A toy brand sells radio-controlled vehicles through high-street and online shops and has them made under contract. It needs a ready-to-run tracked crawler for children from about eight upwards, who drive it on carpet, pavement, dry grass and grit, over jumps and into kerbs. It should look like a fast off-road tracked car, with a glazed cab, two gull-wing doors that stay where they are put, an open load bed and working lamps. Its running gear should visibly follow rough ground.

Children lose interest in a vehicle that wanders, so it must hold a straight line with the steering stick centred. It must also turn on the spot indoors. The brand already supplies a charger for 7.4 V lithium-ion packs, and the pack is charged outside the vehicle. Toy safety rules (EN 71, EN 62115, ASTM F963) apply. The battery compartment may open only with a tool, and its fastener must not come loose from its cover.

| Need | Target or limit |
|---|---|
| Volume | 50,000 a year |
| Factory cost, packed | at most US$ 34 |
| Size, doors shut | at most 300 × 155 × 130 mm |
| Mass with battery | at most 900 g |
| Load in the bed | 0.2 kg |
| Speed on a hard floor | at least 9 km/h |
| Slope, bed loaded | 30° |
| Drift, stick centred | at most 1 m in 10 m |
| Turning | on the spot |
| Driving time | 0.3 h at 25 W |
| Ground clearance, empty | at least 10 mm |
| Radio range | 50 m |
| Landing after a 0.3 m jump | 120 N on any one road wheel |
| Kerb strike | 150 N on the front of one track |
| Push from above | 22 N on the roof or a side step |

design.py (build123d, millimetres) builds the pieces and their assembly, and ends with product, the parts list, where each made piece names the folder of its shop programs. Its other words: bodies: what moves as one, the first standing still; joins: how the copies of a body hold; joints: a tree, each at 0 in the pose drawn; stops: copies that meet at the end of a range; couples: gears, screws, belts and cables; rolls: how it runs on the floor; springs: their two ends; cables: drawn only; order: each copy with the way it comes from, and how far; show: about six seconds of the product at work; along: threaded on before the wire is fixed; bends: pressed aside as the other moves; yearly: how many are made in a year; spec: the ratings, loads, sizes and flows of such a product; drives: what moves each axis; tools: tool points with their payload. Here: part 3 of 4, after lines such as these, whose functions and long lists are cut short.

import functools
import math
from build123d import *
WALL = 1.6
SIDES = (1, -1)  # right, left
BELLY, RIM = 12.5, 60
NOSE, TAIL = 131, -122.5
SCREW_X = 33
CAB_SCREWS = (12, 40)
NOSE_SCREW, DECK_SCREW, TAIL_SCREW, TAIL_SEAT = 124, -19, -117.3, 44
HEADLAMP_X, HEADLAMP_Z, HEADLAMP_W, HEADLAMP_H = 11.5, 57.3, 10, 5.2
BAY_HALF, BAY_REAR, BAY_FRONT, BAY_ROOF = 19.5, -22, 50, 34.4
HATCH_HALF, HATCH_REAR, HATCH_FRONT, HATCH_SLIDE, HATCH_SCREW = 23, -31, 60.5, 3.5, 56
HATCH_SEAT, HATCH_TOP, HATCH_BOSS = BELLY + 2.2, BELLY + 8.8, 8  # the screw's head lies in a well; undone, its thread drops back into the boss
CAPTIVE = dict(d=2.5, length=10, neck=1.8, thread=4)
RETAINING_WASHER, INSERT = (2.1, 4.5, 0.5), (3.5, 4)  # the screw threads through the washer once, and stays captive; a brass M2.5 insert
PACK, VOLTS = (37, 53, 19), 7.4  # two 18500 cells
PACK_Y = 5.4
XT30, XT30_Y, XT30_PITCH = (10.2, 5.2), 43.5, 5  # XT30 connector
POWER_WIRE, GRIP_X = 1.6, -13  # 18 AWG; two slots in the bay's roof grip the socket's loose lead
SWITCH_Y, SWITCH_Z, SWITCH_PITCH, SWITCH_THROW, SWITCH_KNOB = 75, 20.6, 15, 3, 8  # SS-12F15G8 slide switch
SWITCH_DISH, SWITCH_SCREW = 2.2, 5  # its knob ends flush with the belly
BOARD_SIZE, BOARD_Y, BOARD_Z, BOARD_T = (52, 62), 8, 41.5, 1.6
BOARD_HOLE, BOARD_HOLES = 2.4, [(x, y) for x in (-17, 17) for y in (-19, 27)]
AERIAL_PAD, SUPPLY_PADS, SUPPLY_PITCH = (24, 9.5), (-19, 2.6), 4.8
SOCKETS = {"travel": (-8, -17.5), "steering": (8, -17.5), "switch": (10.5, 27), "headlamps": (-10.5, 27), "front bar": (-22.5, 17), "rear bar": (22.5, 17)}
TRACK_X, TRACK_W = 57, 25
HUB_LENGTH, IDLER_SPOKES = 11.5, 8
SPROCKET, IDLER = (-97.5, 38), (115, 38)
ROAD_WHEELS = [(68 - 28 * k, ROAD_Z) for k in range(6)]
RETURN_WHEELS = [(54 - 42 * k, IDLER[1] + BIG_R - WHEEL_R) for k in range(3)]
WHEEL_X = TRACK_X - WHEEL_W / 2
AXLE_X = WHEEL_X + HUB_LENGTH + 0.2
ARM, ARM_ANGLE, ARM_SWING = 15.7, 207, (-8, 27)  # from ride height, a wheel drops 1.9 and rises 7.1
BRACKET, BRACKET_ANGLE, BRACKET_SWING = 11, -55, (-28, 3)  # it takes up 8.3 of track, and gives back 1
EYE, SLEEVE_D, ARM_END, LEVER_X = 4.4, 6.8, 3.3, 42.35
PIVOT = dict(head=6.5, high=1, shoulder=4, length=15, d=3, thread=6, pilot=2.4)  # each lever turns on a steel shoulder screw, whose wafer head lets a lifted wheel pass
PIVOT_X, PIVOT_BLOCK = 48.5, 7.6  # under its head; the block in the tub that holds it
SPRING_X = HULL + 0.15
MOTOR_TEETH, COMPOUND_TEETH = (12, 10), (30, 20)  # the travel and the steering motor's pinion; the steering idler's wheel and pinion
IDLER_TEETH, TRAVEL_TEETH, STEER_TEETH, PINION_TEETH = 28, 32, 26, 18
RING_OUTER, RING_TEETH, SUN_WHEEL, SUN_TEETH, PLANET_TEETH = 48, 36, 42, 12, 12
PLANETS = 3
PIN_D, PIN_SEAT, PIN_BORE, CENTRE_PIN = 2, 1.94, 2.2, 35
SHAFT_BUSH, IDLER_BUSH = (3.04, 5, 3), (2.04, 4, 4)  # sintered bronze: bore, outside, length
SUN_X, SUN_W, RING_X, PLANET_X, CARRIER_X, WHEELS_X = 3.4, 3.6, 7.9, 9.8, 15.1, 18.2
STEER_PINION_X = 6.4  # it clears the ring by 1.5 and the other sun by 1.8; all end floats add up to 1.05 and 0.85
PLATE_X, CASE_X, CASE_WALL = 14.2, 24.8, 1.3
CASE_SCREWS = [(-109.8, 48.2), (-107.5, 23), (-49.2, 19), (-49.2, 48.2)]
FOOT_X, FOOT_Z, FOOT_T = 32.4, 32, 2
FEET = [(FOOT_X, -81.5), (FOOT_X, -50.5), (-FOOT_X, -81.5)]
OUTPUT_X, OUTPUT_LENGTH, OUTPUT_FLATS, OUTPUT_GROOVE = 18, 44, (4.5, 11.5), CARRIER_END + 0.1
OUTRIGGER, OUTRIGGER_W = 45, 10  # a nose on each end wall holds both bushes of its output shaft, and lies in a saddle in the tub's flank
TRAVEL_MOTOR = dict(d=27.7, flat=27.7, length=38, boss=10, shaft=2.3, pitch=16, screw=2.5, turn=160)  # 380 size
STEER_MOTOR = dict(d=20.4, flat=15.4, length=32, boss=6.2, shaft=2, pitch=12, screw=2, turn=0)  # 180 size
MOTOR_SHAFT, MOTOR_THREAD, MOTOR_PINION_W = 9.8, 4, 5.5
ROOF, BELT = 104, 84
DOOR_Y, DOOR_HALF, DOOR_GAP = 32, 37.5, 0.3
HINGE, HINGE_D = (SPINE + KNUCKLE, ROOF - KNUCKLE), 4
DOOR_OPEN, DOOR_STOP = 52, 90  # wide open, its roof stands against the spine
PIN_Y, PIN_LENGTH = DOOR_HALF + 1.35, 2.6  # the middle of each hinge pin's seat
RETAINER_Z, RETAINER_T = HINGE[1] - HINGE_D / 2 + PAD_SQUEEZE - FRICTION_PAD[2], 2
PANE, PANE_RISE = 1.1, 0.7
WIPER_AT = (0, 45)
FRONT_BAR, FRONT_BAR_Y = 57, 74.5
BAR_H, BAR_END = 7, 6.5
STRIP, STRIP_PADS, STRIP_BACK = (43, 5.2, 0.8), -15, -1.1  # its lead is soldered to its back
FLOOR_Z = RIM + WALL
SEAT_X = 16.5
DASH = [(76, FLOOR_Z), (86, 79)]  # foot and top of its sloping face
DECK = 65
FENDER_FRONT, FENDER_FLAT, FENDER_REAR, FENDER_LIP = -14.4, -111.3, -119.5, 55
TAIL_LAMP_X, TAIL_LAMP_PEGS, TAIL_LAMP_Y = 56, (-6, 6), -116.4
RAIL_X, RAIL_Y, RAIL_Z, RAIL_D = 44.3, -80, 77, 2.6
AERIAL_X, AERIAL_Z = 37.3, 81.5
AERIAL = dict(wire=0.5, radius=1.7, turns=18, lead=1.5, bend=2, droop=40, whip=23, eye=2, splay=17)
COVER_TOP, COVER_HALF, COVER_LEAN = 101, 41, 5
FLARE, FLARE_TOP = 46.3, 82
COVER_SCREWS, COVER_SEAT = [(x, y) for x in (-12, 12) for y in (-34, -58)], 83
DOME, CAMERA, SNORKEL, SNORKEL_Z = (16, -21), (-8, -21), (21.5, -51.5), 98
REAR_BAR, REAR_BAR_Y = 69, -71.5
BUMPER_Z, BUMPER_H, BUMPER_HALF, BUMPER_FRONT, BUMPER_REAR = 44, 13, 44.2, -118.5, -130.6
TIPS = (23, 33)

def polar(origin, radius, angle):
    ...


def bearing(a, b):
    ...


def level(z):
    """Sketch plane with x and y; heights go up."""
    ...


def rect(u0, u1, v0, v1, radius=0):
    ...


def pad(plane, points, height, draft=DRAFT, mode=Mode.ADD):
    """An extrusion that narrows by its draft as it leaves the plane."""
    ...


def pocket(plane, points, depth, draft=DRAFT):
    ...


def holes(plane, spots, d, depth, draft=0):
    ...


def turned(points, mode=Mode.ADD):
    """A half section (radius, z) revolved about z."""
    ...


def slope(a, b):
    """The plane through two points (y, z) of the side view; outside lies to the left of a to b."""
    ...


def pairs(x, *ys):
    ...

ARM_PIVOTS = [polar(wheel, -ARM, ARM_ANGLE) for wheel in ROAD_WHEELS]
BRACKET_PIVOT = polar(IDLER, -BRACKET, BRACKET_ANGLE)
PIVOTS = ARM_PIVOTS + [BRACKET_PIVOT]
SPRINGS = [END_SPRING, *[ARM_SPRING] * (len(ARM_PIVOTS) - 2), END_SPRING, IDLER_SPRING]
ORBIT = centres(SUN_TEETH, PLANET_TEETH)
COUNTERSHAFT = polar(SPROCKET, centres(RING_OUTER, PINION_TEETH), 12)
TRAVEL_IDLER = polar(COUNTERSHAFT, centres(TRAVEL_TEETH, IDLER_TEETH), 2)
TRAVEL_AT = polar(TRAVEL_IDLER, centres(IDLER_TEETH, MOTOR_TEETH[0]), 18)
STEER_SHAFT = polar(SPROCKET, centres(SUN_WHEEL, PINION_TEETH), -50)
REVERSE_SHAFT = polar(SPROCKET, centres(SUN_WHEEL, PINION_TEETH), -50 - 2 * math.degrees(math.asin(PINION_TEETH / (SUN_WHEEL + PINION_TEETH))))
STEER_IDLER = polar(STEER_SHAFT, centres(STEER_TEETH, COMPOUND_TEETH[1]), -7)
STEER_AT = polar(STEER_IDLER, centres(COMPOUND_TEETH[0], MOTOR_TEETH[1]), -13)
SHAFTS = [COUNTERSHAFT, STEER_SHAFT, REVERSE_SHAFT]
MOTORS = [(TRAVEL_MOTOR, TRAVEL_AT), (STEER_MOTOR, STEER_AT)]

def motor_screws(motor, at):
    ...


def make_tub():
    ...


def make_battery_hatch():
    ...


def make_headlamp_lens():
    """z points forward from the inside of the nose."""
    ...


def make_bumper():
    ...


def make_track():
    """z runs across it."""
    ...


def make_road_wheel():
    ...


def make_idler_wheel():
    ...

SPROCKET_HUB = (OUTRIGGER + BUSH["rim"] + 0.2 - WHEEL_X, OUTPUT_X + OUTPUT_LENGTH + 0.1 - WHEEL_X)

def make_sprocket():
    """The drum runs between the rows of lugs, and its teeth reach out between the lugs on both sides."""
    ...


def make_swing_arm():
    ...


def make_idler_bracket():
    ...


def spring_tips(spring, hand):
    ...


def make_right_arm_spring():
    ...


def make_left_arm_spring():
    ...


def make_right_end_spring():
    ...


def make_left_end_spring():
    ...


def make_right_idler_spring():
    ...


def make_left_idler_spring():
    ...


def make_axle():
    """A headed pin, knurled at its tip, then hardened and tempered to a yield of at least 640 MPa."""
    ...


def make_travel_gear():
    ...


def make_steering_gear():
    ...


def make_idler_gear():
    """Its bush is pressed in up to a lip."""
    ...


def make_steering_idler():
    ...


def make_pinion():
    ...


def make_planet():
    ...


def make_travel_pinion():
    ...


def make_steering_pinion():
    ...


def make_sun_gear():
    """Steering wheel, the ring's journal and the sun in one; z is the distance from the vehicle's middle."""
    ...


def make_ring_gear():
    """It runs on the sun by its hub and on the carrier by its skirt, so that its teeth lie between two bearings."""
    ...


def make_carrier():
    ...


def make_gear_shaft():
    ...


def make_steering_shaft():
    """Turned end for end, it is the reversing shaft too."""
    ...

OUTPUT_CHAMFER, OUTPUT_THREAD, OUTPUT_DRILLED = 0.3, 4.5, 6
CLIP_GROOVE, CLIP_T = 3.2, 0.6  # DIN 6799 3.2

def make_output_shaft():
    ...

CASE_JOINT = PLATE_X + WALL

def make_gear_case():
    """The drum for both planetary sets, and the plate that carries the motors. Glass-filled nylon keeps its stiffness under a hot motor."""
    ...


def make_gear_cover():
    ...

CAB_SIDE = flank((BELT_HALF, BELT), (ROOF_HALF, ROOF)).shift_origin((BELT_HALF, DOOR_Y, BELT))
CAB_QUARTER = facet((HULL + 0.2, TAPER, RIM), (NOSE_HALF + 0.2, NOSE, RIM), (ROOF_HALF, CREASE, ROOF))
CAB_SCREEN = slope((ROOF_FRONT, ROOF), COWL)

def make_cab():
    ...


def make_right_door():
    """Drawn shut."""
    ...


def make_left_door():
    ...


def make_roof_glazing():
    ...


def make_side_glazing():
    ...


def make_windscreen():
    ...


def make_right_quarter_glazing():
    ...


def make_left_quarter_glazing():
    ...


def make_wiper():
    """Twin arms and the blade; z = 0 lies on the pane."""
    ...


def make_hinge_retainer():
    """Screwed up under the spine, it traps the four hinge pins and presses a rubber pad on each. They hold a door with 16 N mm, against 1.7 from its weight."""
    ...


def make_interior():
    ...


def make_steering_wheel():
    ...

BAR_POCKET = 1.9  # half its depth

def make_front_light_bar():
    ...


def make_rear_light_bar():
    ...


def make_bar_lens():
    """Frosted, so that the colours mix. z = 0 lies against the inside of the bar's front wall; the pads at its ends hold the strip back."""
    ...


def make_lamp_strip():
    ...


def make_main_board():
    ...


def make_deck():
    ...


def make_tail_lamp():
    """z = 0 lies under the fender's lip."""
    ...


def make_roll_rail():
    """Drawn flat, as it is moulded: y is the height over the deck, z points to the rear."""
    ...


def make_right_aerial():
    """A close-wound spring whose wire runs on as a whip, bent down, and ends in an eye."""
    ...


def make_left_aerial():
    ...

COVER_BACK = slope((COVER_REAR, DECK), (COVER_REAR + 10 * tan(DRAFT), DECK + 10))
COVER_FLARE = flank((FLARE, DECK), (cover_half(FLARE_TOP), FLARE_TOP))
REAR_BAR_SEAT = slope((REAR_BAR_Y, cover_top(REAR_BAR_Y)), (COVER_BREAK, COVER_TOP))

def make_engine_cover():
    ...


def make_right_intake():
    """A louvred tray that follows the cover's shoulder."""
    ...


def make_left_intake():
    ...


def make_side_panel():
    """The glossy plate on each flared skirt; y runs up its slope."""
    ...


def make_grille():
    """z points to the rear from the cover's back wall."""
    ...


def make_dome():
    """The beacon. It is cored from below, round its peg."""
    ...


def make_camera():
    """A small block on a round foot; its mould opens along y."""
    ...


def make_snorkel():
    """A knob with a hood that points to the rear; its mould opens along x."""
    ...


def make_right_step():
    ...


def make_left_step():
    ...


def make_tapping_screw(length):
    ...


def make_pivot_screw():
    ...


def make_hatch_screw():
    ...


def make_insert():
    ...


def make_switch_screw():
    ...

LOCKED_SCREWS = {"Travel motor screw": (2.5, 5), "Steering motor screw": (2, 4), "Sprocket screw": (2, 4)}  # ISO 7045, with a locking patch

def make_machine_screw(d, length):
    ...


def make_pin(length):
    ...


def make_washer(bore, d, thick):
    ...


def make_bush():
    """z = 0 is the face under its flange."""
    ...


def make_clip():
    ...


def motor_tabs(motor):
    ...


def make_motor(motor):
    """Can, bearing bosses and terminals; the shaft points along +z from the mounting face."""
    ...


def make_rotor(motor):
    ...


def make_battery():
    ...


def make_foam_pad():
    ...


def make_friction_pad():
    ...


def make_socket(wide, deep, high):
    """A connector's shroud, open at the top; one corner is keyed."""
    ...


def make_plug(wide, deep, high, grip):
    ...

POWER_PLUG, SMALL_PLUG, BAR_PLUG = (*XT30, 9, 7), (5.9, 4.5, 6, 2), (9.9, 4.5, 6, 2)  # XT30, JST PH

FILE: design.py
def make_switch():
    with BuildPart() as switch:
        pad(level(0), rect(-9.8, 9.8, -2.8, 2.8), 0.5, 0)
        pad(level(0), rect(-5.3, 5.3, -2.8, 2.8), 5, 0)
        for x in (-3, 0, 3):
            pad(level(5), rect(x - 0.25, x + 0.25, -0.7, 0.7), 3, 0)
        holes(level(0), pairs(SWITCH_PITCH / 2, 0), 2.2, 0.5)
        pocket(level(0), rect(-1.5 - SWITCH_THROW / 2, 1.5 + SWITCH_THROW / 2, -1.55, 1.55), 0.5, 0)
        pocket(level(0.5), rect(-4.8, 4.8, -2.05, 2.05), 2.1, 0)
    return switch.part


def make_switch_knob():
    with BuildPart() as knob:
        pad(level(0.55), rect(-3, 3, -2, 2), 2, 0)
        pad(level(0.55), rect(-1.5, 1.5, -1.5, 1.5), -SWITCH_KNOB - 0.55, 0)
    return knob.part


def make_led():
    with BuildPart() as led:
        turned([(0, 0), (1.9, 0), (1.9, 1), (1.5, 1), (1.5, 5.16, 1.45), (0, 5.16)])
        for x in (-1.25, 1.25):
            pad(level(0), rect(x - 0.25, x + 0.25, -0.25, 0.25), -4, 0)
    return led.part


# ---------------------------------------------------------------- placing


def axial(x, spot, angle=0, way=1):
    """On an axis across the vehicle at (y, z): the piece's z points right (way = 1) or left, its x lies at the angle."""
    return Plane((x, *spot), x_dir=(0, *polar((0, 0), 1, angle)), z_dir=(way, 0, 0)).location


def outward(s, x, spot, angle=0):
    return axial(s * x, spot, angle, s)


def facing(point, z_dir, x_dir=(1, 0, 0)):
    return Plane(point, x_dir=x_dir, z_dir=z_dir).location


def from_below(x, y, z):
    return facing((x, y, z), (0, 0, -1))


def on_both(plane, s):
    """The place on a plane of the right side, or on its mirror image; there the piece's x runs the other way."""
    o, x, z = plane.origin, plane.x_dir, plane.z_dir
    return facing((s * o.X, o.Y, o.Z), (s * z.X, z.Y, z.Z), (x.X, s * x.Y, s * x.Z))


def swung(s):
    pivot = Vector(s * HINGE[0], 0, HINGE[1])
    return Location(pivot, (0, -s * DOOR_OPEN, 0)) * Location(-pivot)


def meshing(angle, count, at, other_count, other_at):
    """The angle of a gear whose teeth fall into the gaps of the first."""
    line = bearing(at, other_at)
    return line + 180 + 180 / other_count - (angle - line) * count / other_count


OUTPUT_ANGLE = 90  # a lug lies in the gap at the top of each sprocket
PLANET_SPOTS = [polar(SPROCKET, ORBIT, OUTPUT_ANGLE + 360 * k / PLANETS) for k in range(PLANETS)]
# Both sets stand alike, so that the countershaft's far pinion slides through the near ring
SUN_ANGLE = meshing(meshing(meshing(0, SUN_WHEEL, SPROCKET, PINION_TEETH, STEER_SHAFT), PINION_TEETH, STEER_SHAFT, PINION_TEETH, REVERSE_SHAFT), PINION_TEETH, REVERSE_SHAFT, SUN_WHEEL, SPROCKET) / 2
STEER_ANGLE, REVERSE_ANGLE = (meshing(SUN_ANGLE, SUN_WHEEL, SPROCKET, PINION_TEETH, spot) for spot in (STEER_SHAFT, REVERSE_SHAFT))
PLANET_ANGLE = {spot: meshing(SUN_ANGLE, SUN_TEETH, SPROCKET, PLANET_TEETH, spot) for spot in PLANET_SPOTS}
RING_ANGLE = OUTPUT_ANGLE + (PLANET_ANGLE[PLANET_SPOTS[0]] - OUTPUT_ANGLE) * PLANET_TEETH / RING_TEETH
TRAVEL_IDLER_ANGLE = meshing(0, TRAVEL_TEETH, COUNTERSHAFT, IDLER_TEETH, TRAVEL_IDLER)
STEER_IDLER_ANGLE = meshing(0, STEER_TEETH, STEER_SHAFT, COMPOUND_TEETH[1], STEER_IDLER)
MOTOR_PINION_X = PLATE_X + MOTOR_SHAFT - MOTOR_PINION_W  # flush with the shaft's end
IDLER_ANGLE = BRACKET_ANGLE + 180 / IDLER_SPOKES  # the pivot screw goes in between two spokes

FRONT_BAR_AT = Location((0, FRONT_BAR_Y, ROOF))
BARS = [(FRONT_BAR_AT, FRONT_BAR), (REAR_BAR_SEAT.location, REAR_BAR)]
BOARD_TOP = BOARD_Z + BOARD_T
DASH_FACE = slope(*DASH)
SIDE_PANEL_Y = -38.5


def socket_at(name):
    x, y = SOCKETS[name]
    if name in ("travel", "steering"):  # side entry, toward the motors
        return facing((x, y + BOARD_Y - 4, BOARD_TOP + XT30[1] / 2), (0, -1, 0))
    return Location((x, y + BOARD_Y, BOARD_TOP), (0, 0, 90 if "bar" in name else 0))


XT30_Z = BELLY + WALL + XT30[1] / 2
XT30_AT = facing((sum(POWER_PLUG[2:]) / 2, XT30_Y, XT30_Z), (-1, 0, 0), (0, 1, 0))  # the mated pair lies across the bay, in front of the pack


if __name__ == "__main__":
    track, wheel, idler, sprocket, arm, bracket, axle = make_track(), make_road_wheel(), make_idler_wheel(), make_sprocket(), make_swing_arm(), make_idler_bracket(), make_axle()
    right_spring, left_spring, right_end_spring, left_end_spring, pivot_screw = make_right_arm_spring(), make_left_arm_spring(), make_right_end_spring(), make_left_end_spring(), make_pivot_screw()
    sun, ring, planet, carrier, pinion, steering_shaft, output = make_sun_gear(), make_ring_gear(), make_planet(), make_carrier(), make_pinion(), make_steering_shaft(), make_output_shaft()
    planet_pin, idler_pin, small_washer, thrust_washer = make_pin(8), make_pin(12), make_washer(2.2, 5, 0.3), make_washer(4.3, 9, 0.8)

    bush, shaft_bush, clip = make_bush(), make_washer(*SHAFT_BUSH), make_clip()
    switch_screw, usual_screw, long_screw = make_switch_screw(), make_tapping_screw(6.5), make_tapping_screw(9.5)
    travel_screw, steering_screw, sprocket_screw = (make_machine_screw(*size) for size in LOCKED_SCREWS.values())
    lens, led, strip, bar_lens, tail_lamp, side_panel = make_headlamp_lens(), make_led(), make_lamp_strip(), make_bar_lens(), make_tail_lamp(), make_side_panel()
    roof_glazing, side_glazing, friction_pad = make_roof_glazing(), make_side_glazing(), make_friction_pad()
    power_socket, small_socket, bar_socket = (make_socket(*size[:3]) for size in (POWER_PLUG, SMALL_PLUG, BAR_PLUG))
    power_plug, small_plug, bar_plug = (make_plug(*size) for size in (POWER_PLUG, SMALL_PLUG, BAR_PLUG))
    assembly = Compound(children=[
        Location() * make_tub(),  # Tub-1
        Location() * make_battery_hatch(),  # Battery hatch-1
        Location() * make_bumper(),  # Bumper-1
        *[facing((s * HEADLAMP_X, NOSE - WALL - 0.1, HEADLAMP_Z), (0, 1, 0), (-1, 0, 0)) * lens for s in SIDES],  # Headlamp lens
        *[facing((s * HEADLAMP_X, NOSE - WALL - 4.9, HEADLAMP_Z), (0, 1, 0)) * led for s in SIDES],  # Headlamp
        *[axial(s * TRACK_X, (0, 0)) * track for s in SIDES],  # Track
        *[outward(s, WHEEL_X, spot) * wheel for s in SIDES for spot in ROAD_WHEELS + RETURN_WHEELS],  # Wheel
        *[outward(s, WHEEL_X, IDLER, IDLER_ANGLE) * idler for s in SIDES],  # Idler
        *[outward(s, WHEEL_X, SPROCKET, OUTPUT_ANGLE) * sprocket for s in SIDES],  # Sprocket
        *[outward(s, AXLE_X, spot) * axle for s in SIDES for spot in ROAD_WHEELS + RETURN_WHEELS + [IDLER]],  # Axle
        *[outward(s, LEVER_X, pivot, ARM_ANGLE) * arm for s in SIDES for pivot in ARM_PIVOTS],  # Swing arm
        *[outward(s, LEVER_X, BRACKET_PIVOT, BRACKET_ANGLE) * bracket for s in SIDES],  # Idler bracket
        *[outward(s, PIVOT_X, pivot) * pivot_screw for s in SIDES for pivot in PIVOTS],  # Pivot screw
        *[axial(SPRING_X, pivot) * right_spring for pivot in ARM_PIVOTS[1:-1]],  # Right arm spring
        *[axial(-SPRING_X, pivot) * left_spring for pivot in ARM_PIVOTS[1:-1]],  # Left arm spring
        *[axial(SPRING_X, ARM_PIVOTS[k]) * right_end_spring for k in (0, -1)],  # Right end spring
        *[axial(-SPRING_X, ARM_PIVOTS[k]) * left_end_spring for k in (0, -1)],  # Left end spring
        axial(SPRING_X, BRACKET_PIVOT) * make_right_idler_spring(),  # Right idler spring-1
        axial(-SPRING_X, BRACKET_PIVOT) * make_left_idler_spring(),  # Left idler spring-1
        Location() * make_gear_case(),  # Gear case-1
        Location() * make_gear_cover(),  # Gear cover-1
        axial(PLATE_X, TRAVEL_AT, TRAVEL_MOTOR["turn"]) * make_motor(TRAVEL_MOTOR),  # Travel motor-1
        axial(PLATE_X, TRAVEL_AT) * make_rotor(TRAVEL_MOTOR),  # Travel rotor-1
        axial(PLATE_X, STEER_AT, STEER_MOTOR["turn"]) * make_motor(STEER_MOTOR),  # Steering motor-1
        axial(PLATE_X, STEER_AT) * make_rotor(STEER_MOTOR),  # Steering rotor-1
        *[axial(CASE_JOINT, spot) * travel_screw for spot in motor_screws(*MOTORS[0])],  # Travel motor screw
        *[axial(CASE_JOINT, spot) * steering_screw for spot in motor_screws(*MOTORS[1])],  # Steering motor screw
        axial(MOTOR_PINION_X, TRAVEL_AT, meshing(TRAVEL_IDLER_ANGLE, IDLER_TEETH, TRAVEL_IDLER, MOTOR_TEETH[0], TRAVEL_AT)) * make_travel_pinion(),  # Travel pinion-1
        axial(MOTOR_PINION_X, STEER_AT, meshing(STEER_IDLER_ANGLE, COMPOUND_TEETH[0], STEER_IDLER, MOTOR_TEETH[1], STEER_AT)) * make_steering_pinion(),  # Steering pinion-1
        axial(WHEELS_X, TRAVEL_IDLER, TRAVEL_IDLER_ANGLE) * make_idler_gear(),  # Idler gear-1
        axial(WHEELS_X, TRAVEL_IDLER) * make_washer(*IDLER_BUSH),  # Idler bush-1
        axial(WHEELS_X, STEER_IDLER, STEER_IDLER_ANGLE) * make_steering_idler(),  # Steering idler-1
        *[axial(PLATE_X + 0.8, spot) * idler_pin for spot in (TRAVEL_IDLER, STEER_IDLER)],  # Idler pin
        axial(WHEELS_X, COUNTERSHAFT) * make_travel_gear(),  # Travel gear-1
        axial(WHEELS_X, STEER_SHAFT) * make_steering_gear(),  # Steering gear-1
        axial(0, COUNTERSHAFT) * make_gear_shaft(),  # Gear shaft-1
        *[outward(s, 0, spot) * steering_shaft for s, spot in zip(SIDES, (STEER_SHAFT, REVERSE_SHAFT))],  # Steering shaft
        *[outward(s, CASE_X, spot) * shaft_bush for s in SIDES for spot in SHAFTS],  # Shaft bush
        *[outward(s, RING_X, COUNTERSHAFT, meshing(RING_ANGLE, RING_OUTER, SPROCKET, PINION_TEETH, COUNTERSHAFT)) * pinion for s in SIDES],  # Pinion
        axial(STEER_PINION_X, STEER_SHAFT, STEER_ANGLE, -1) * pinion,  # Pinion-3
        axial(-STEER_PINION_X, REVERSE_SHAFT, REVERSE_ANGLE) * pinion,  # Pinion-4
        *[outward(s, 0, SPROCKET, SUN_ANGLE) * sun for s in SIDES],  # Sun gear
        *[outward(s, 0, SPROCKET, RING_ANGLE) * ring for s in SIDES],  # Ring gear
        axial(-CENTRE_PIN / 2, SPROCKET) * make_pin(CENTRE_PIN),  # Centre pin-1
        *[outward(s, PLANET_X, spot, PLANET_ANGLE[spot]) * planet for s in SIDES for spot in PLANET_SPOTS],  # Planet
        *[outward(s, PLANET_X, spot) * planet_pin for s in SIDES for spot in PLANET_SPOTS],  # Planet pin
        *[outward(s, CARRIER_X - 0.4, spot) * small_washer for s in SIDES for spot in PLANET_SPOTS],  # Planet washer
        *[outward(s, 0, SPROCKET, OUTPUT_ANGLE) * carrier for s in SIDES],  # Carrier
        *[outward(s, OUTPUT_GROOVE + CLIP_T + 0.1, SPROCKET) * thrust_washer for s in SIDES],  # Thrust washer
        *[axial(s * CASE_X, SPROCKET, 0, -s) * bush for s in SIDES],  # Bush
        *[outward(s, OUTRIGGER, SPROCKET) * bush for s in SIDES],  # Bush
        *[outward(s, OUTPUT_X, SPROCKET, OUTPUT_ANGLE) * output for s in SIDES],  # Output shaft
        *[outward(s, OUTPUT_GROOVE + 0.03, SPROCKET, -90) * clip for s in SIDES],  # Clip
        *[outward(s, WHEEL_X + SPROCKET_HUB[1], SPROCKET) * small_washer for s in SIDES],  # Sprocket washer
        *[outward(s, WHEEL_X + SPROCKET_HUB[1] + 0.3, SPROCKET) * sprocket_screw for s in SIDES],  # Sprocket screw
        *[axial(CASE_X + WALL, spot) * usual_screw for spot in CASE_SCREWS],  # Case screw
        *[Location((*spot, FOOT_Z + FOOT_T)) * usual_screw for spot in FEET],  # Foot screw
        Location((0, BOARD_Y, BOARD_Z)) * make_main_board(),  # Main board-1
        *[Location((x, y + BOARD_Y, BOARD_TOP)) * usual_screw for x, y in BOARD_HOLES],  # Board screw
        *[socket_at(name) * power_socket for name in ("travel", "steering")],  # Motor socket
        *[socket_at(name) * power_plug for name in ("travel", "steering")],  # Motor plug
        *[socket_at(name) * small_socket for name in ("switch", "headlamps")],  # Small socket
        *[socket_at(name) * small_plug for name in ("switch", "headlamps")],  # Small plug
        *[socket_at(name) * bar_socket for name in ("front bar", "rear bar")],  # Bar socket
        *[socket_at(name) * bar_plug for name in ("front bar", "rear bar")],  # Bar plug
        XT30_AT * power_socket,  # Battery socket-1
        XT30_AT * power_plug,  # Battery plug-1
        Location((0, PACK_Y, BELLY + WALL)) * make_battery(),  # Battery-1
        from_below(0, PACK_Y, BAY_ROOF) * make_foam_pad(),  # Foam pad-1
        from_below(0, HATCH_SCREW, HATCH_SEAT) * make_hatch_screw(),  # Hatch screw-1
        Location((0, HATCH_SCREW, HATCH_SEAT + WALL)) * make_washer(*RETAINING_WASHER),  # Hatch washer-1
        from_below(0, HATCH_SCREW, HATCH_TOP) * make_insert(),  # Hatch insert-1
        Location((0, SWITCH_Y, SWITCH_Z)) * make_switch(),  # Switch-1
        Location((SWITCH_THROW / 2, SWITCH_Y, SWITCH_Z)) * make_switch_knob(),  # Switch knob-1
        *[Location((*spot, SWITCH_Z + 0.5)) * switch_screw for spot in pairs(SWITCH_PITCH / 2, SWITCH_Y)],  # Switch screw
        *[facing((x, BUMPER_REAR, z), (0, -1, 0)) * usual_screw for x, z in pairs(TIPS[0], BUMPER_Z)],  # Bumper screw
        Location() * make_right_step(),  # Right step-1
        Location() * make_left_step(),  # Left step-1
        Location() * make_interior(),  # Interior-1
        DASH_FACE.location * Location((-SEAT_X, 15, 0)) * make_steering_wheel(),  # Steering wheel-1
        Location() * make_cab(),  # Cab-1
        CAB_SCREEN.offset(-WALL).location * make_windscreen(),  # Windscreen-1
        CAB_SCREEN.offset(PANE_RISE - WALL).location * Location(WIPER_AT) * make_wiper(),  # Wiper-1
        on_both(CAB_QUARTER.offset(-WALL), 1) * make_right_quarter_glazing(),  # Right quarter glazing-1
        on_both(CAB_QUARTER.offset(-WALL), -1) * make_left_quarter_glazing(),  # Left quarter glazing-1
        swung(1) * make_right_door(),  # Right door-1
        swung(-1) * make_left_door(),  # Left door-1
        *[swung(s) * Location((0, DOOR_Y, ROOF - WALL), (0, 0, -90 * s)) * roof_glazing for s in SIDES],  # Roof glazing
        *[swung(s) * on_both(CAB_SIDE.offset(-WALL), s) * side_glazing for s in SIDES],  # Side glazing
        Location((0, DOOR_Y, 0)) * make_hinge_retainer(),  # Hinge retainer-1
        *[Location((*spot, RETAINER_Z)) * friction_pad for spot in pairs(HINGE[0], DOOR_Y + PIN_Y, DOOR_Y - PIN_Y)],  # Friction pad
        *[from_below(0, DOOR_Y + s * PIN_Y, RETAINER_Z - RETAINER_T) * usual_screw for s in SIDES],  # Retainer screw
        BARS[0][0] * make_front_light_bar(),  # Front light bar-1
        BARS[1][0] * make_rear_light_bar(),  # Rear light bar-1
        *[place * facing((0, BAR_POCKET - 0.06, 0), (0, 1, 0), (-1, 0, 0)) * bar_lens for place, _ in BARS],  # Bar lens
        *[place * facing((0, STRIP_BACK, STRIP[1] / 2), (0, 1, 0), (-1, 0, 0)) * strip for place, _ in BARS],  # Lamp strip
        *[place * from_below(s * (length - BAR_END) / 2, 0, -WALL) * usual_screw for place, length in BARS for s in SIDES],  # Bar screw
        *[from_below(*spot, RIM - WALL) * long_screw for spot in pairs(SCREW_X, *CAB_SCREWS)],  # Cab screw
        from_below(0, NOSE_SCREW, RIM - WALL) * usual_screw,  # Nose screw-1
        Location() * make_deck(),  # Deck-1
        *[from_below(s * SCREW_X, y, z - WALL) * usual_screw for s in SIDES for y, z in ((DECK_SCREW, RIM), (TAIL_SCREW, TAIL_SEAT))],  # Deck screw
        *[Location((s * TAIL_LAMP_X, TAIL_LAMP_Y, FENDER_LIP)) * tail_lamp for s in SIDES],  # Tail lamp
        facing((0, RAIL_Y, DECK), (0, -1, 0)) * make_roll_rail(),  # Roll rail-1
        Location((AERIAL_X, RAIL_Y, AERIAL_Z), (0, 0, -AERIAL["splay"])) * make_right_aerial(),  # Right aerial-1
        Location((-AERIAL_X, RAIL_Y, AERIAL_Z), (0, 0, AERIAL["splay"])) * make_left_aerial(),  # Left aerial-1
        Location() * make_engine_cover(),  # Engine cover-1
        *[from_below(*spot, COVER_SEAT - WALL) * usual_screw for spot in COVER_SCREWS],  # Cover screw
        Location() * make_right_intake(),  # Right intake-1
        Location() * make_left_intake(),  # Left intake-1
        *[on_both(COVER_FLARE.shift_origin((FLARE, SIDE_PANEL_Y, DECK)), s) * side_panel for s in SIDES],  # Side panel
        COVER_BACK.location * make_grille(),  # Grille-1
        Location((*DOME, COVER_TOP)) * make_dome(),  # Beacon-1
        Location((*CAMERA, COVER_TOP)) * make_camera(),  # Camera block-1
        Location((*SNORKEL, SNORKEL_Z)) * make_snorkel(),  # Snorkel-1
    ])


# ---------------------------------------------------------------- the product

OLIVE, BLACK, WHITE = "#6c7352 plastic", "#1d1e21 plastic", "white plastic"
HANDS = {1: "right", -1: "left"}
MADE = {
    ("ABS", OLIVE): ["Cab", "Right door", "Left door", "Hinge retainer", "Deck", "Engine cover"],
    ("ABS", BLACK): ["Tub", "Battery hatch", "Bumper", "Right step", "Left step", "Interior", "Steering wheel", "Wiper", "Front light bar", "Rear light bar", "Right intake", "Left intake", "Side panel", "Grille", "Beacon", "Camera block", "Snorkel"],
    ("PC", "grey tinted clear"): ["Windscreen", "Right quarter glazing", "Left quarter glazing", "Roof glazing", "Side glazing"],
    ("PC", "clear"): ["Headlamp lens"],
    ("PC", "frosted clear"): ["Bar lens"],
    ("PC", "#2c171c plastic"): ["Tail lamp"],
    ("PC", BLACK): ["Roll rail"],
    ("TPU", "black rubber"): ["Track"],
    ("acetal (POM)", BLACK): ["Wheel", "Idler"],
    ("acetal (POM)", WHITE): ["Travel gear", "Steering gear", "Pinion", "Sun gear", "Carrier"],
    ("PA6", "#e8e0c8 plastic"): ["Idler gear", "Steering idler", "Ring gear", "Planet"],
    ("PA6", BLACK): ["Sprocket"],
    ("PA6-GF30", BLACK): ["Swing arm", "Gear case", "Gear cover"],
    ("zinc", "zinc"): ["Idler bracket"],
    ("brass C360", "brass"): ["Travel pinion", "Steering pinion"],
    ("cold-heading steel 23MnB4, hardened and tempered", "nickel"): ["Axle"],
    ("cold-heading steel C10C", "steel"): ["Gear shaft", "Steering shaft"],
    ("stainless steel 303", "stainless steel"): ["Output shaft"],
    ("stainless spring steel 301", "stainless steel"): ["Right arm spring", "Left arm spring", "Right end spring", "Left end spring", "Right idler spring", "Left idler spring", "Right aerial", "Left aerial"],
    ("FR4", "green plastic"): ["Main board", "Lamp strip"],
}
STANDARD = {
    "TAPPING 2.2x6.5": ["Case screw", "Foot screw", "Board screw", "Bumper screw", "Retainer screw", "Bar screw", "Nose screw", "Deck screw", "Cover screw"],
    "TAPPING 2.2x9.5": ["Cab screw"],
    "ISO2338 2x8": ["Planet pin"], "ISO2338 2x12": ["Idler pin"], f"ISO2338 2x{CENTRE_PIN}": ["Centre pin"], "INSERT M2.5x4": ["Hatch insert"],
    "ISO7089 M2": ["Planet washer", "Sprocket washer"], "ISO7089 M4": ["Thrust washer"], "DIN6799 3.2": ["Clip"], "LED 3": ["Headlamp"],
}


def bought(name, material, finish, grams, **more):
    return {"bought": name, "material": material, "finish": finish, "grams": grams, **more}


PITCH = {2: 0.4, 2.5: 0.45}


def bought_screw(name, d, length, pitch, grams, plain=0):
    return bought(name, "steel", "zinc steel", grams, threads=[{"male": True, "d": d, "pitch": pitch, "from": [0, 0, -plain], "to": [0, 0, -length]}])


def motor_threads(motor):
    return [{"male": False, "d": motor["screw"], "pitch": PITCH[motor["screw"]], "from": [x, y, 0], "to": [x, y, -MOTOR_THREAD]} for x, y in pairs(motor["pitch"] / 2, 0)]


TRAVEL_NAME, STEER_NAME = "brushed DC motor 380, 7.4 V 19 W, 17000 rpm, 12 mN m, with suppression capacitors and PTC stall protector", "brushed DC motor 180, 7.4 V 7 W, 16000 rpm, 5 mN m, with suppression capacitors and PTC stall protector"
pieces = {name: {"folder": name.lower().replace(" ", "_"), "material": material, "finish": finish} for (material, finish), names in MADE.items() for name in names}
pieces |= {name: {"bought": size} for size, names in STANDARD.items() for name in names}
pieces |= {name: bought_screw(f"pan head screw M{d} x {length} with locking patch", d, length, PITCH[d], 0.3) for name, (d, length) in LOCKED_SCREWS.items()}
pieces |= {
    "Pivot screw": bought_screw("case-hardened wafer-head shoulder screw 4 x 15, with a 3 x 6 thread for plastics", PIVOT["d"], PIVOT["length"] + PIVOT["thread"], -1.3, 2.1, PIVOT["length"]),
    "Hatch screw": bought_screw("captive pan head screw M2.5 x 10, necked", CAPTIVE["d"], CAPTIVE["length"], PITCH[CAPTIVE["d"]], 0.5, CAPTIVE["length"] - CAPTIVE["thread"]),
    "Hatch washer": bought("nylon retaining washer for M2.5", "PA6", WHITE, 0.01, flexible=True),
    "Switch screw": bought_screw("pan head tapping screw 2 x 5", 2, SWITCH_SCREW, -0.64, 0.15),
    "Bush": bought("sintered bronze flanged bush 4 x 7 x 6", "sintered bronze", "bronze", 1.2),
    "Shaft bush": bought("sintered bronze bush 3 x 5 x 3", "sintered bronze", "bronze", 0.25), "Idler bush": bought("sintered bronze bush 2 x 4 x 4", "sintered bronze", "bronze", 0.25),
    "Travel motor": bought(TRAVEL_NAME, "steel", "zinc steel", 52, threads=motor_threads(TRAVEL_MOTOR)),
    "Travel rotor": bought(TRAVEL_NAME, "steel", "steel", 22),
    "Steering motor": bought(STEER_NAME, "steel", "zinc steel", 23, threads=motor_threads(STEER_MOTOR)),
    "Steering rotor": bought(STEER_NAME, "steel", "steel", 9),
    "Battery": bought("lithium-ion battery pack 2S 18500, 7.4 V 1200 mAh 15 C, with protection board and thermistor", "PVC", "blue plastic", 68),
    "Foam pad": bought("self-adhesive foam pad 20 x 40 x 2", "foam", "black foam", 0.2),
    "Friction pad": bought("self-adhesive rubber pad, 3 thick, 60 Shore A", "rubber", "black rubber", 0.03),
    "Switch": bought("slide switch SS-12F15G8, 50 V 0.5 A", "steel", "zinc steel", 1),
    "Switch knob": bought("slide switch SS-12F15G8, 50 V 0.5 A", "PA6", BLACK, 0.2),
    "Battery socket": bought("XT30 connector socket 15 A", "PA6", "yellow plastic", 1), "Battery plug": bought("XT30 connector plug 15 A", "PA6", "yellow plastic", 1),
    "Motor socket": bought("XT30PW connector for boards 15 A, side entry", "PA6", "yellow plastic", 1.2), "Motor plug": bought("XT30 connector plug 15 A", "PA6", "yellow plastic", 1),
    "Small socket": bought("JST PH header 2 pin 2 A", "PA6", WHITE, 0.2), "Small plug": bought("JST PH plug 2 pin 2 A", "PA6", WHITE, 0.2),
    "Bar socket": bought("JST PH header 4 pin 2 A", "PA6", WHITE, 0.3), "Bar plug": bought("JST PH plug 4 pin 2 A", "PA6", WHITE, 0.3),
}
pieces["Output shaft"]["threads"] = [{"male": False, "d": 2, "pitch": 0.4, "from": [0, 0, OUTPUT_LENGTH], "to": [0, 0, OUTPUT_LENGTH - OUTPUT_THREAD]}]
for name in ("Right arm spring", "Left arm spring", "Right aerial", "Left aerial"):
    pieces[name]["flexible"] = True

bodies, joints, couples, joins, stops, springs = {"hull": ["Tub-1"]}, [], [], [], [], []


def copies(name, count, first=1):
    return [f"{name}-{k}" for k in range(first, first + count)]


def hinge(name, on, members, x, spot, **more):
    """A body on an axis across the vehicle; a positive turn rolls it forward."""
    bodies[name] = members
    joints.append({"name": name, "type": "hinge", "on": on, "moves": name, "at": [x, *spot], "axis": [-1, 0, 0], **more})


def geared(follows, drive, ratio, follower, driver):
    couples.append({"follows": follows, "drive": drive, "ratio": ratio, "between": [follower, driver]})


def sprung(copy, spring, s, pivot, body):
    fixed, moving = (list(axial(s * SPRING_X, pivot).position + Vector(tip[2], tip[0], tip[1])) for _, tip in spring_tips(spring, s))
    springs.append({"copy": copy, "from": ["hull", fixed], "to": [body, moving]})


# A double differential: the travel motor turns both rings ("travel"), and the steering motor both suns against each other ("steer")
# A sprocket turns by 3/4 of its ring's turn and 1/4 of its sun's, so the rings take the sum of the two sprockets' turns and the suns their difference
RINGS, SUNS = {1: "travel", -1: "left ring"}, {1: "steer", -1: "left sun"}
hinge("countershaft", "hull", ["Gear shaft-1", "Pinion-1", "Pinion-2", "Travel gear-1"], 0, COUNTERSHAFT)
hinge("steering shaft", "hull", ["Steering shaft-1", "Pinion-3", "Steering gear-1"], 0, STEER_SHAFT)
hinge("reversing shaft", "hull", ["Steering shaft-2", "Pinion-4"], 0, REVERSE_SHAFT)
hinge("travel idler", "hull", ["Idler gear-1", "Idler bush-1"], WHEELS_X, TRAVEL_IDLER)
hinge("steering idler", "hull", ["Steering idler-1"], WHEELS_X, STEER_IDLER)
hinge("travel rotor", "hull", ["Travel rotor-1", "Travel pinion-1"], PLATE_X, TRAVEL_AT)
hinge("steering rotor", "hull", ["Steering rotor-1", "Steering pinion-1"], PLATE_X, STEER_AT)
RING_SHARE = RING_TEETH / (RING_TEETH + SUN_TEETH)
RING_TURN, SUN_TURN = 1 / (2 * RING_SHARE), 1 / (2 * (1 - RING_SHARE))  # for one turn of one sprocket
STATIONS, WHEELS = len(ROAD_WHEELS), len(ROAD_WHEELS + RETURN_WHEELS)


def station(n, k):
    """The lever, spring, pivot screw, wheel and axle at a side's k-th pivot; the last is the idler's."""
    Hand, screw_copy = HANDS[SIDES[n - 1]].title(), f"Pivot screw-{len(PIVOTS) * (n - 1) + k}"
    if k > STATIONS:
        return f"Idler bracket-{n}", f"{Hand} idler spring-1", screw_copy, f"Idler-{n}", f"Axle-{(WHEELS + 1) * n}"
    spring_copy = f"{Hand} arm spring-{k - 1}" if 1 < k < STATIONS else f"{Hand} end spring-{min(k, 2)}"
    return f"Swing arm-{STATIONS * (n - 1) + k}", spring_copy, screw_copy, f"Wheel-{WHEELS * (n - 1) + k}", f"Axle-{(WHEELS + 1) * (n - 1) + k}"


def return_wheels(n):
    return copies("Wheel", WHEELS - STATIONS, WHEELS * (n - 1) + STATIONS + 1), copies("Axle", WHEELS - STATIONS, (WHEELS + 1) * (n - 1) + STATIONS + 1)


def on_track(n, name, on, wheel_copy, spot):
    hinge(name, on, [wheel_copy], SIDES[n - 1] * TRACK_X, spot)
    couples.append({"follows": name, "drive": f"{HANDS[SIDES[n - 1]]} sprocket", "between": [wheel_copy, f"Sprocket-{n}"], "belt": f"Track-{n}"})


for n, (s, hand) in enumerate(HANDS.items(), 1):
    ring_copy, sun_copy, first_planet, drive = f"Ring gear-{n}", f"Sun gear-{n}", PLANETS * (n - 1) + 1, f"{hand} sprocket"
    hinge(drive, "hull", [f"{name}-{n}" for name in ("Carrier", "Output shaft", "Clip", "Sprocket", "Sprocket washer", "Sprocket screw")] + copies("Planet pin", PLANETS, first_planet) + copies("Planet washer", PLANETS, first_planet), s * OUTRIGGER, SPROCKET)
    for name, gear, ratio in ((RINGS[s], ring_copy, RING_TURN), (SUNS[s], sun_copy, SUN_TURN)):
        hinge(name, "hull", [gear], s * PLANET_X, SPROCKET)
        geared(name, drive, ratio, gear, f"Planet-{first_planet}")
    for k, spot in enumerate(PLANET_SPOTS, first_planet):
        hinge(f"planet {k}", drive, [f"Planet-{k}"], s * PLANET_X, spot)
        geared(f"planet {k}", drive, (1 - SUN_TURN) * SUN_TEETH / PLANET_TEETH, f"Planet-{k}", sun_copy)
        joins.append([f"Planet pin-{k}", f"Carrier-{n}", "press"])

    for k, (pivot, spring, spot) in enumerate(zip(PIVOTS, SPRINGS, ROAD_WHEELS + [IDLER]), 1):
        lever_copy, spring_copy, _, wheel_copy, axle_copy = station(n, k)
        on, name, swing = (f"{hand} arm {k}", f"{hand} wheel {k}", ARM_SWING) if k <= STATIONS else (f"{hand} tensioner", f"{hand} idler", BRACKET_SWING)
        hinge(on, "hull", [lever_copy, axle_copy], s * LEVER_X, pivot, range=swing)
        stops += [{"joint": on, "at": end, "between": [lever_copy, "Tub-1"]} for end in swing]
        sprung(spring_copy, spring, s, pivot, on)
        on_track(n, name, on, wheel_copy, spot)
        joins.append([axle_copy, lever_copy, "press"])
    for k, (spot, wheel_copy, axle_copy) in enumerate(zip(RETURN_WHEELS, *return_wheels(n)), STATIONS + 1):
        on_track(n, f"{hand} wheel {k}", "hull", wheel_copy, spot)
        joins.append([axle_copy, "Tub-1", "press"])

    door = f"{hand.title()} door-1"
    bodies[f"{hand} door"] = [door, f"Roof glazing-{n}", f"Side glazing-{n}"]
    joints.append({"name": f"{hand} door", "type": "hinge", "on": "hull", "moves": f"{hand} door", "at": [s * HINGE[0], DOOR_Y, HINGE[1]], "axis": [0, -s, 0], "range": [-DOOR_OPEN, DOOR_STOP - DOOR_OPEN], "holds_by": [f"Friction pad-{2 * n}", door]})
    stops += [{"joint": f"{hand} door", "at": end, "between": [door, "Cab-1"]} for end in (-DOOR_OPEN, DOOR_STOP - DOOR_OPEN)]
    joins += [[a, b, "glue"] for a, b in ((f"Roof glazing-{n}", door), (f"Side glazing-{n}", door), (f"{hand.title()} quarter glazing-1", "Cab-1"), (f"Side panel-{n}", "Engine cover-1"), (f"Headlamp lens-{n}", "Tub-1"))]
    joins += [[a, b, "glue"] for a, b in ((f"Headlamp-{n}", f"Headlamp lens-{n}"), (f"Tail lamp-{n}", "Deck-1"), (f"{hand.title()} intake-1", "Engine cover-1"), (f"{hand.title()} aerial-1", "Roll rail-1"))]
    joins += [[pad_copy, "Hinge retainer-1", "glue"] for pad_copy in copies("Friction pad", 2, 2 * n - 1)]
    joins += [[bush_copy, ("Gear cover-1", "Gear case-1")[n - 1], "press"] for bush_copy in (f"Bush-{n}", f"Bush-{n + 2}", *copies("Shaft bush", len(SHAFTS), len(SHAFTS) * (n - 1) + 1))]
    joins += [[f"Idler pin-{n}", "Gear case-1", "press"], [f"Clip-{n}", f"Output shaft-{n}", "snap"]]

geared("countershaft", "travel", -RING_OUTER / PINION_TEETH, "Pinion-1", "Ring gear-1")
geared("travel idler", "countershaft", -TRAVEL_TEETH / IDLER_TEETH, "Idler gear-1", "Travel gear-1")
geared("travel rotor", "travel idler", -IDLER_TEETH / MOTOR_TEETH[0], "Travel pinion-1", "Idler gear-1")
geared("reversing shaft", "left sun", -SUN_WHEEL / PINION_TEETH, "Pinion-4", "Sun gear-2")
geared("steering shaft", "reversing shaft", -1, "Pinion-3", "Pinion-4")
geared("steering idler", "steering shaft", -STEER_TEETH / COMPOUND_TEETH[1], "Steering idler-1", "Steering gear-1")
geared("steering rotor", "steering idler", -COMPOUND_TEETH[0] / MOTOR_TEETH[1], "Steering pinion-1", "Steering idler-1")

for kind, count in (("Motor", 2), ("Small", 2), ("Bar", 2)):
    for socket_copy, plug_copy in zip(copies(f"{kind} socket", count), copies(f"{kind} plug", count)):
        joins += [[socket_copy, "Main board-1", "solder"], [plug_copy, socket_copy, "press"]]
joins.append(["Battery plug-1", "Battery socket-1", "press"])

bodies["switch"] = ["Switch knob-1"]
joints.append({"name": "switch", "type": "slide", "on": "hull", "moves": "switch", "at": [0, SWITCH_Y, SWITCH_Z], "axis": [-1, 0, 0], "range": [0, SWITCH_THROW], "holds_by": ["Switch-1", "Switch knob-1"]})
joins += [[gear, members[0], "press"] for name in ("countershaft", "steering shaft", "reversing shaft", "travel idler", "travel rotor", "steering rotor") for members in [bodies[name]] for gear in members[1:]]
joins += [["Hatch insert-1", "Tub-1", "press"], ["Hatch washer-1", "Battery hatch-1", "rests"]]
joins += [[a, b, "glue"] for a, b in (("Wiper-1", "Windscreen-1"), ("Roll rail-1", "Deck-1"), ("Roll rail-1", "Grille-1"), ("Beacon-1", "Engine cover-1"), ("Camera block-1", "Engine cover-1"), ("Snorkel-1", "Engine cover-1"))]
joins += [[a, b, "glue"] for a, b in (("Windscreen-1", "Cab-1"), ("Steering wheel-1", "Interior-1"), ("Grille-1", "Engine cover-1"), ("Foam pad-1", "Tub-1"))]

UP, DOWN, RIGHT, LEFT, AFT = (0, 0, 1), (0, 0, -1), (1, 0, 0), (-1, 0, 0), (0, -1, 0)


def put(names, way=None, travel=30, **more):
    return {"put": [names] if isinstance(names, str) else names, **({"from": list(way), "travel": travel} if way else {}), **more}


def group(name, *steps):
    return {"group": name, "steps": list(steps)}


def glazed(name, plane, place=Location()):
    """A pane comes from inside, square to its wall."""
    inward = (place * plane.location * Location((0, 0, -2))).position - (place * plane.location).position
    return put(name, path=[list(inward), [-20 * inward.X / 2, 0, -60]] if abs(inward.X) > 1 else [list(inward), [0, 0, -60]])


# The gearbox is built with its left end wall on an anvil, and is whole when it is shut, output shafts and all
gearbox = [put("Gear case-1"), put(["Bush-2", *copies("Shaft bush", len(SHAFTS), len(SHAFTS) + 1)], RIGHT, 60), put("Bush-4", LEFT), put(copies("Idler pin", 2), RIGHT)]
for n, (hand, out, inward) in enumerate(zip(HANDS.values(), (RIGHT, LEFT), (LEFT, RIGHT)), 1):
    gearbox.append(group(f"{hand} carrier", put(f"Carrier-{n}"), put(copies("Planet pin", PLANETS, PLANETS * (n - 1) + 1), inward, 15), put(f"Output shaft-{n}", out, 15), put(f"Clip-{n}", UP, 15), put(f"Thrust washer-{n}", out, 50)))
gearbox += [put("@left carrier", RIGHT, 100), put(copies("Planet washer", PLANETS, PLANETS + 1), RIGHT, 60), put(copies("Planet", PLANETS, PLANETS + 1), RIGHT, 60)]
gearbox += [put(name, RIGHT, 60) for name in ("Ring gear-2", "Centre pin-1", "Sun gear-2")]

for name, shaft_copy, gear, way in (("reversing shaft", "Steering shaft-2", "Pinion-4", RIGHT), ("steering shaft", "Steering shaft-1", "Pinion-3", LEFT)):
    gearbox += [group(name, put(shaft_copy), put(gear, way, 40)), put(f"@{name}", RIGHT, 60)]
gearbox += [put(names, RIGHT, 40) for names in ("Sun gear-1", "Ring gear-1", copies("Planet", PLANETS), copies("Planet washer", PLANETS), "@right carrier", "Steering gear-1")]
gearbox += [group("countershaft", put("Gear shaft-1"), put("Pinion-2", LEFT), put("Pinion-1", RIGHT), put("Travel gear-1", RIGHT)), put("@countershaft", RIGHT, 60)]
for name in ("Travel", "Steering"):
    gearbox += [group(f"{name.lower()} motor", put([f"{name} motor-1", f"{name} rotor-1"]), put(f"{name} pinion-1", RIGHT, 15)), put(f"@{name.lower()} motor", LEFT, 60), put(copies(f"{name} motor screw", 2), RIGHT)]
gearbox += [group("travel idler", put("Idler gear-1"), put("Idler bush-1", LEFT, 10)), put("@travel idler", RIGHT), put("Steering idler-1", RIGHT)]
gearbox += [group("gear cover", put("Gear cover-1"), put(["Bush-1", *copies("Shaft bush", len(SHAFTS))], LEFT), put("Bush-3", RIGHT)), put("@gear cover", RIGHT, 60), put(copies("Case screw", 4), RIGHT)]

order = [put("Tub-1"), put("Hatch insert-1", DOWN)]
for n, s in enumerate(SIDES, 1):  # these axles are pressed while an anvil fits into the bare tub
    order += [put(names, (s, 0, 0)) for names in return_wheels(n)]
order += [group("gearbox", *gearbox), put("@gearbox", UP, 60), put(copies("Foot screw", len(FEET)), UP, 40)]
for n, (s, hand) in enumerate(HANDS.items(), 1):
    out = (s, 0, 0)
    order += [put(f"{name}-{n}", out) for name in ("Sprocket", "Sprocket washer", "Sprocket screw")]
    for k in range(len(PIVOTS), 0, -1):  # wheel and axle go on their lever at the bench; the lever goes on at its light stop, where the spring is all but free
        lever_copy, spring_copy, screw_copy, wheel_copy, axle_copy = station(n, k)
        order += [group(f"{hand} station {k}", put(lever_copy), put(wheel_copy, out), put(axle_copy, out), put(spring_copy, (-s, 0, 0), 10)), put(f"@{hand} station {k}", out), put(screw_copy, out, 40)]
    order.append(put(f"Track-{n}", in_place="wound"))  # an endless loop, worked over the wheels with the idler and the end arms pushed back
    order += [group(f"{hand} headlamp", put(f"Headlamp lens-{n}"), put(f"Headlamp-{n}", AFT, 15)), put(f"@{hand} headlamp", UP, 15)]
order += [put(["Switch-1", "Switch knob-1"], UP, 60), put(copies("Switch screw", 2), UP, 50)]
order += [group("board", put("Main board-1"), put(copies("Motor socket", 2) + copies("Small socket", 2) + copies("Bar socket", 2), UP, 15)), put("@board", UP), put(copies("Board screw", 4), UP)]
order += [put(copies("Motor plug", 2), path=[[0, -9, 0], [0, 0, 30]]), put(copies("Small plug", 2), UP), put("Bumper-1", AFT), put(copies("Bumper screw", 2), AFT)]

cab = [put("Cab-1"), glazed("Windscreen-1", CAB_SCREEN), put("Wiper-1", CAB_SCREEN.z_dir, 15)]
for n, (s, hand) in enumerate(HANDS.items(), 1):
    Hand, slide = hand.title(), polar((0, 0), -21, DOOR_OPEN)
    inside = [list((swung(s) * place * Location((0, 0, -1))).position - (swung(s) * place).position) for place in (Location(), on_both(CAB_SIDE, s))]
    cab += [put(f"{Hand} quarter glazing-1", path=[[-6 * s, -2, -1], [0, 0, -50]])]
    cab += [group(f"{hand} door", put(f"{Hand} door-1"), put(f"Side glazing-{n}", inside[1], 30), put(f"Roof glazing-{n}", inside[0], 30))]
    cab += [put(f"@{hand} door", path=[[0, 0, -8], [s * slide[0], 0, slide[1]], [0, 0, -60]])]
cab += [group("retainer", put("Hinge retainer-1"), put(copies("Friction pad", 4), UP, 10)), put("@retainer", DOWN, 50), put(copies("Retainer screw", 2), DOWN, 50)]
bars = []
for n, (name, (place, _)) in enumerate(zip(("Front", "Rear"), BARS), 1):
    up = Plane(place).z_dir
    bars.append([group(f"{name.lower()} bar", put(f"{name} light bar-1"), put(f"Bar lens-{n}", -up, 12), put(f"Lamp strip-{n}", -up, 12)), put(f"@{name.lower()} bar", up, 15), put(copies("Bar screw", 2, 2 * n - 1), -up, 45)])
cover = [put("Engine cover-1"), *bars[1], put(["Right intake-1", "Left intake-1", "Beacon-1", "Camera block-1", "Snorkel-1"], UP), put("Side panel-1", RIGHT), put("Side panel-2", LEFT), put("Grille-1", AFT)]
deck = [put("Deck-1"), put(copies("Tail lamp", 2), DOWN), group("engine cover", *cover), put("@engine cover", UP, 40), put(copies("Cover screw", 4), DOWN, 45), put("Roll rail-1", path=[[0, 0, 3], [0, -5, 0], [0, 0, 40]]), put(["Right aerial-1", "Left aerial-1"], UP, 40)]
# The shells are finished and laid beside the tub; each bar's plug goes down through their openings into its socket, and then they are put on
order += [group("interior", put("Interior-1"), put("Steering wheel-1", DASH_FACE.z_dir, 20)), group("cab", *cab, *bars[0]), group("deck", *deck), put(copies("Bar plug", 2), UP)]
order += [put(["Right step-1", "Left step-1"], UP), put("@interior", UP), put("@cab", UP, 50), put(copies("Cab screw", 4) + ["Nose screw-1"], DOWN, 70), put("@deck", UP, 90), put(copies("Deck screw", 4), DOWN, 70)]
order += [put("Foam pad-1", DOWN), group("battery lead", put("Battery socket-1"), put("Battery plug-1", LEFT, 15)), put("@battery lead", DOWN), put("Battery-1", DOWN)]
order += [group("hatch", put("Battery hatch-1"), put("Hatch washer-1", UP, 10)), put("@hatch", path=[[0, HATCH_SLIDE - 0.1, 0], [0, 0, -20]]), put("Hatch screw-1", DOWN)]


def lead(d, colour, *points):
    """A wire on the hull through its points; it leaves the first and meets the last head on."""
    points = [Vector(p) for p in points]
    ways = [(b - a).normalized() for a, b in zip(points, points[1:])]
    ways = [ways[0], *((a + b).normalized() for a, b in zip(ways, ways[1:])), ways[-1]]
    return {"d": d, "finish": f"{colour} rubber", "through": [["hull", list(p), list(way)] for p, way in zip(points, ways)]}


def tab(motor, at, way):
    """The edge of a motor's front (way = 1) or rear terminal."""
    y, z = max((polar(at, u, motor["turn"]) for u, _ in motor_tabs(motor)), key=lambda spot: way * spot[0])
    return Vector(PLATE_X - motor["length"] - 2.6, y + 1.2, z)


def plug_end(name, pin):
    """Where a wire leaves the plug in one of the board's sockets, and a point straight on from there."""
    size = POWER_PLUG if name in ("travel", "steering") else SMALL_PLUG
    return [(socket_at(name) * Location((pin, 0, size[2] + size[3] + more))).position for more in (0, 1.5)]


def strip_end(place):
    return [(place * Location((STRIP_PADS, y, z))).position for y, z in ((-1, -WALL - 1), (STRIP_BACK - 0.6, 0), (STRIP_BACK - 0.45, STRIP[1] / 2 - 0.8))]


# VBAT, 7.4 V, 4.6 A at work and 13.2 A with both motors stalled on a full pack, whose cells and leads add 0.15 ohm:
#   the pack with its protection board, XT30 (15 A), a loose 18 AWG pair that is soldered in at J1, fuse F1 of 15 A
#   travel motor, 11 A until its PTC trips: MOSFET bridge Q1, Q2, Q5 and Q6, J2 (XT30, 15 A), 18 AWG pair
#   steering motor, 3.6 A until its PTC trips: MOSFET bridge Q3, Q4, Q7 and Q8, J3 (XT30, 15 A), 18 AWG pair
# VSW, 7.4 V, 0.2 A: VBAT through fuse F2 of 0.5 A and the slide switch, J4. With the switch off both bridges are open; with the radio silent they brake
#   headlamps, two LEDs in series, 15 mA: Q16, J5
#   front and rear light bar, 45 mA each: Q13 to Q15, J6 and J7, flat cables of four cores, each with 60 mm of slack for lifting its shell
# +3V3, 40 mA: AMS1117 on VSW, for the controller and the 2.4 GHz receiver; its aerial is 31 mm of wire on J8
# There are no brakes or encoders; the controller reads the pack's voltage, and stops the drive under 6.5 V
XT30_END, LED_LEGS, SWITCH_TABS = sum(POWER_PLUG[2:]) / 2, NOSE - WALL - 8.9, SWITCH_Z + 8
cables = []
for s, colour in ((1, "red"), (-1, "black")):  # out of the bay, the mated pair hangs 35 mm clear of the belly
    y, x, pad_y = XT30_Y + s * XT30_PITCH / 2, SUPPLY_PADS[0] + s * SUPPLY_PITCH / 2, BOARD_Y + SUPPLY_PADS[1]
    cables += [lead(POWER_WIRE, colour, (12 + 1.5 * s, PACK_Y + PACK[1] / 2, 21), (11 + s, 36.5 + s, 21.5), (5, 39.5 + 2 * s, 22.5), (-12, y, 26), (-17, y, 21.5), (-12, y, XT30_Z), (-XT30_END, y, XT30_Z))]
    cables += [lead(POWER_WIRE, colour, (XT30_END, y, XT30_Z), (12, y, XT30_Z), (17.3, y, 22.3), (12, y, 28), (-6, y, 28.5), (GRIP_X + 1.5, y, 30), (GRIP_X, y, BAY_ROOF - 0.5), (GRIP_X, y, 48), (x + 1, y - 7, 56), (x, pad_y + 7, 56), (x, pad_y, 49), (x, pad_y, BOARD_TOP))]
cables += [
    lead(POWER_WIRE, "red", *plug_end("travel", -2.5), (-13, -36, 45.5), (-20, -39, 43.5), (-25.5, -42, 42.2), tab(TRAVEL_MOTOR, TRAVEL_AT, 1)),
    lead(POWER_WIRE, "black", *plug_end("travel", 2.5), (-9, -38, 48), (-19, -41, 52), (-26.2, -47, 53), (-26.5, -57, 53), tab(TRAVEL_MOTOR, TRAVEL_AT, -1)),
    lead(POWER_WIRE, "yellow", *plug_end("steering", -2.5), (4.5, -37, 42), (-3, -39, 31), (-13, -43, 25), (-20.2, -51, 22.8), tab(STEER_MOTOR, STEER_AT, 1)),
    lead(POWER_WIRE, "blue", *plug_end("steering", 2.5), (9, -38, 41), (0, -41, 26), (-14, -46, 18.5), (-20.5, -56, 17.3), (-20.5, -67, 17.8), tab(STEER_MOTOR, STEER_AT, -1)),
    lead(0.9, "red", *plug_end("switch", -1), (9.5, 40, 57), (6, 58, 52), (0, SWITCH_Y, 34), (0, SWITCH_Y, SWITCH_TABS)),
    lead(0.9, "red", *plug_end("switch", 1), (11.5, 40, 57), (9, 58, 52), (3, SWITCH_Y, 34), (3, SWITCH_Y, SWITCH_TABS)),
    lead(0.9, "white", *plug_end("headlamps", 1), (-9.5, 40, 57), (-6, 80, 56), (HEADLAMP_X + 1.25, 112, HEADLAMP_Z), (HEADLAMP_X + 1.25, LED_LEGS, HEADLAMP_Z)),
    lead(0.9, "white", (HEADLAMP_X - 1.25, LED_LEGS, HEADLAMP_Z), (HEADLAMP_X - 1.25, 118, HEADLAMP_Z), (0, 112, HEADLAMP_Z), (1.25 - HEADLAMP_X, 118, HEADLAMP_Z), (1.25 - HEADLAMP_X, LED_LEGS, HEADLAMP_Z)),
    lead(0.9, "black", *plug_end("headlamps", -1), (-11.5, 40, 57), (-HEADLAMP_X - 1.25, 112, HEADLAMP_Z), (-HEADLAMP_X - 1.25, LED_LEGS, HEADLAMP_Z)),
    lead(0.9, "black", *plug_end("front bar", 0), (-22.5, 30, 57), (-22, 52, 55), (-17, 82, 50), (-17, 97, 47), (-23, 101, 48), (-27, 92, 50), (-30, 76, 53), (-31.5, 70.5, 57.5), (-31.5, 70, FLOOR_Z), (-32, 70.5, 80), (-28, 72, 93), (-18.5, 74, 98.5), *strip_end(BARS[0][0])),
    lead(0.9, "black", *plug_end("rear bar", 0), (22, 20, 57), (14, -20, 56), (2, -40, 58), (1, -44, DECK), (2, -38, 73), (3, -24, 77), (1, -19, 85), (-2, -25, 91), (-3, -46, 87), (-4, -62, 80), (-11, -68, 81), *strip_end(BARS[1][0])),
    # The receiver's aerial: a quarter wave of wire, whose end is free
    lead(0.8, "white", (AERIAL_PAD[0], BOARD_Y + AERIAL_PAD[1], BOARD_TOP), (AERIAL_PAD[0], BOARD_Y + AERIAL_PAD[1], 47), (26, 20.5, 53), (27, 30, 56), (27, 39, 56)),
]

# From each motor to the sprockets, which share its torque: 9.5 to 1 and 36 to 1, for 2.7 N and 4.3 N a track at the motors' ratings
TRAVEL_RATIO = TRAVEL_TEETH / MOTOR_TEETH[0] * RING_OUTER / PINION_TEETH / RING_SHARE
STEER_RATIO = COMPOUND_TEETH[0] / MOTOR_TEETH[1] * STEER_TEETH / COMPOUND_TEETH[1] * SUN_WHEEL / PINION_TEETH / (1 - RING_SHARE)
GEAR_LOSS = 0.85


def driven(joint, other, name, ratio, rated, peak, rpm):
    return {"joint": joint, "with": other, "by": [f"{name} motor-1", f"{name} rotor-1"], "rated": rated * ratio * GEAR_LOSS / 2, "peak": peak * ratio * GEAR_LOSS / 2, "speed": rpm * 6 / ratio}


SHOW_RUN, SHOW_SPIN = 810, 540
KNOCK, LANDING, CRASH = 22, 120, 150  # newtons: three times its weight; on each wheel after a jump of 0.3 m; on one idler at a kerb
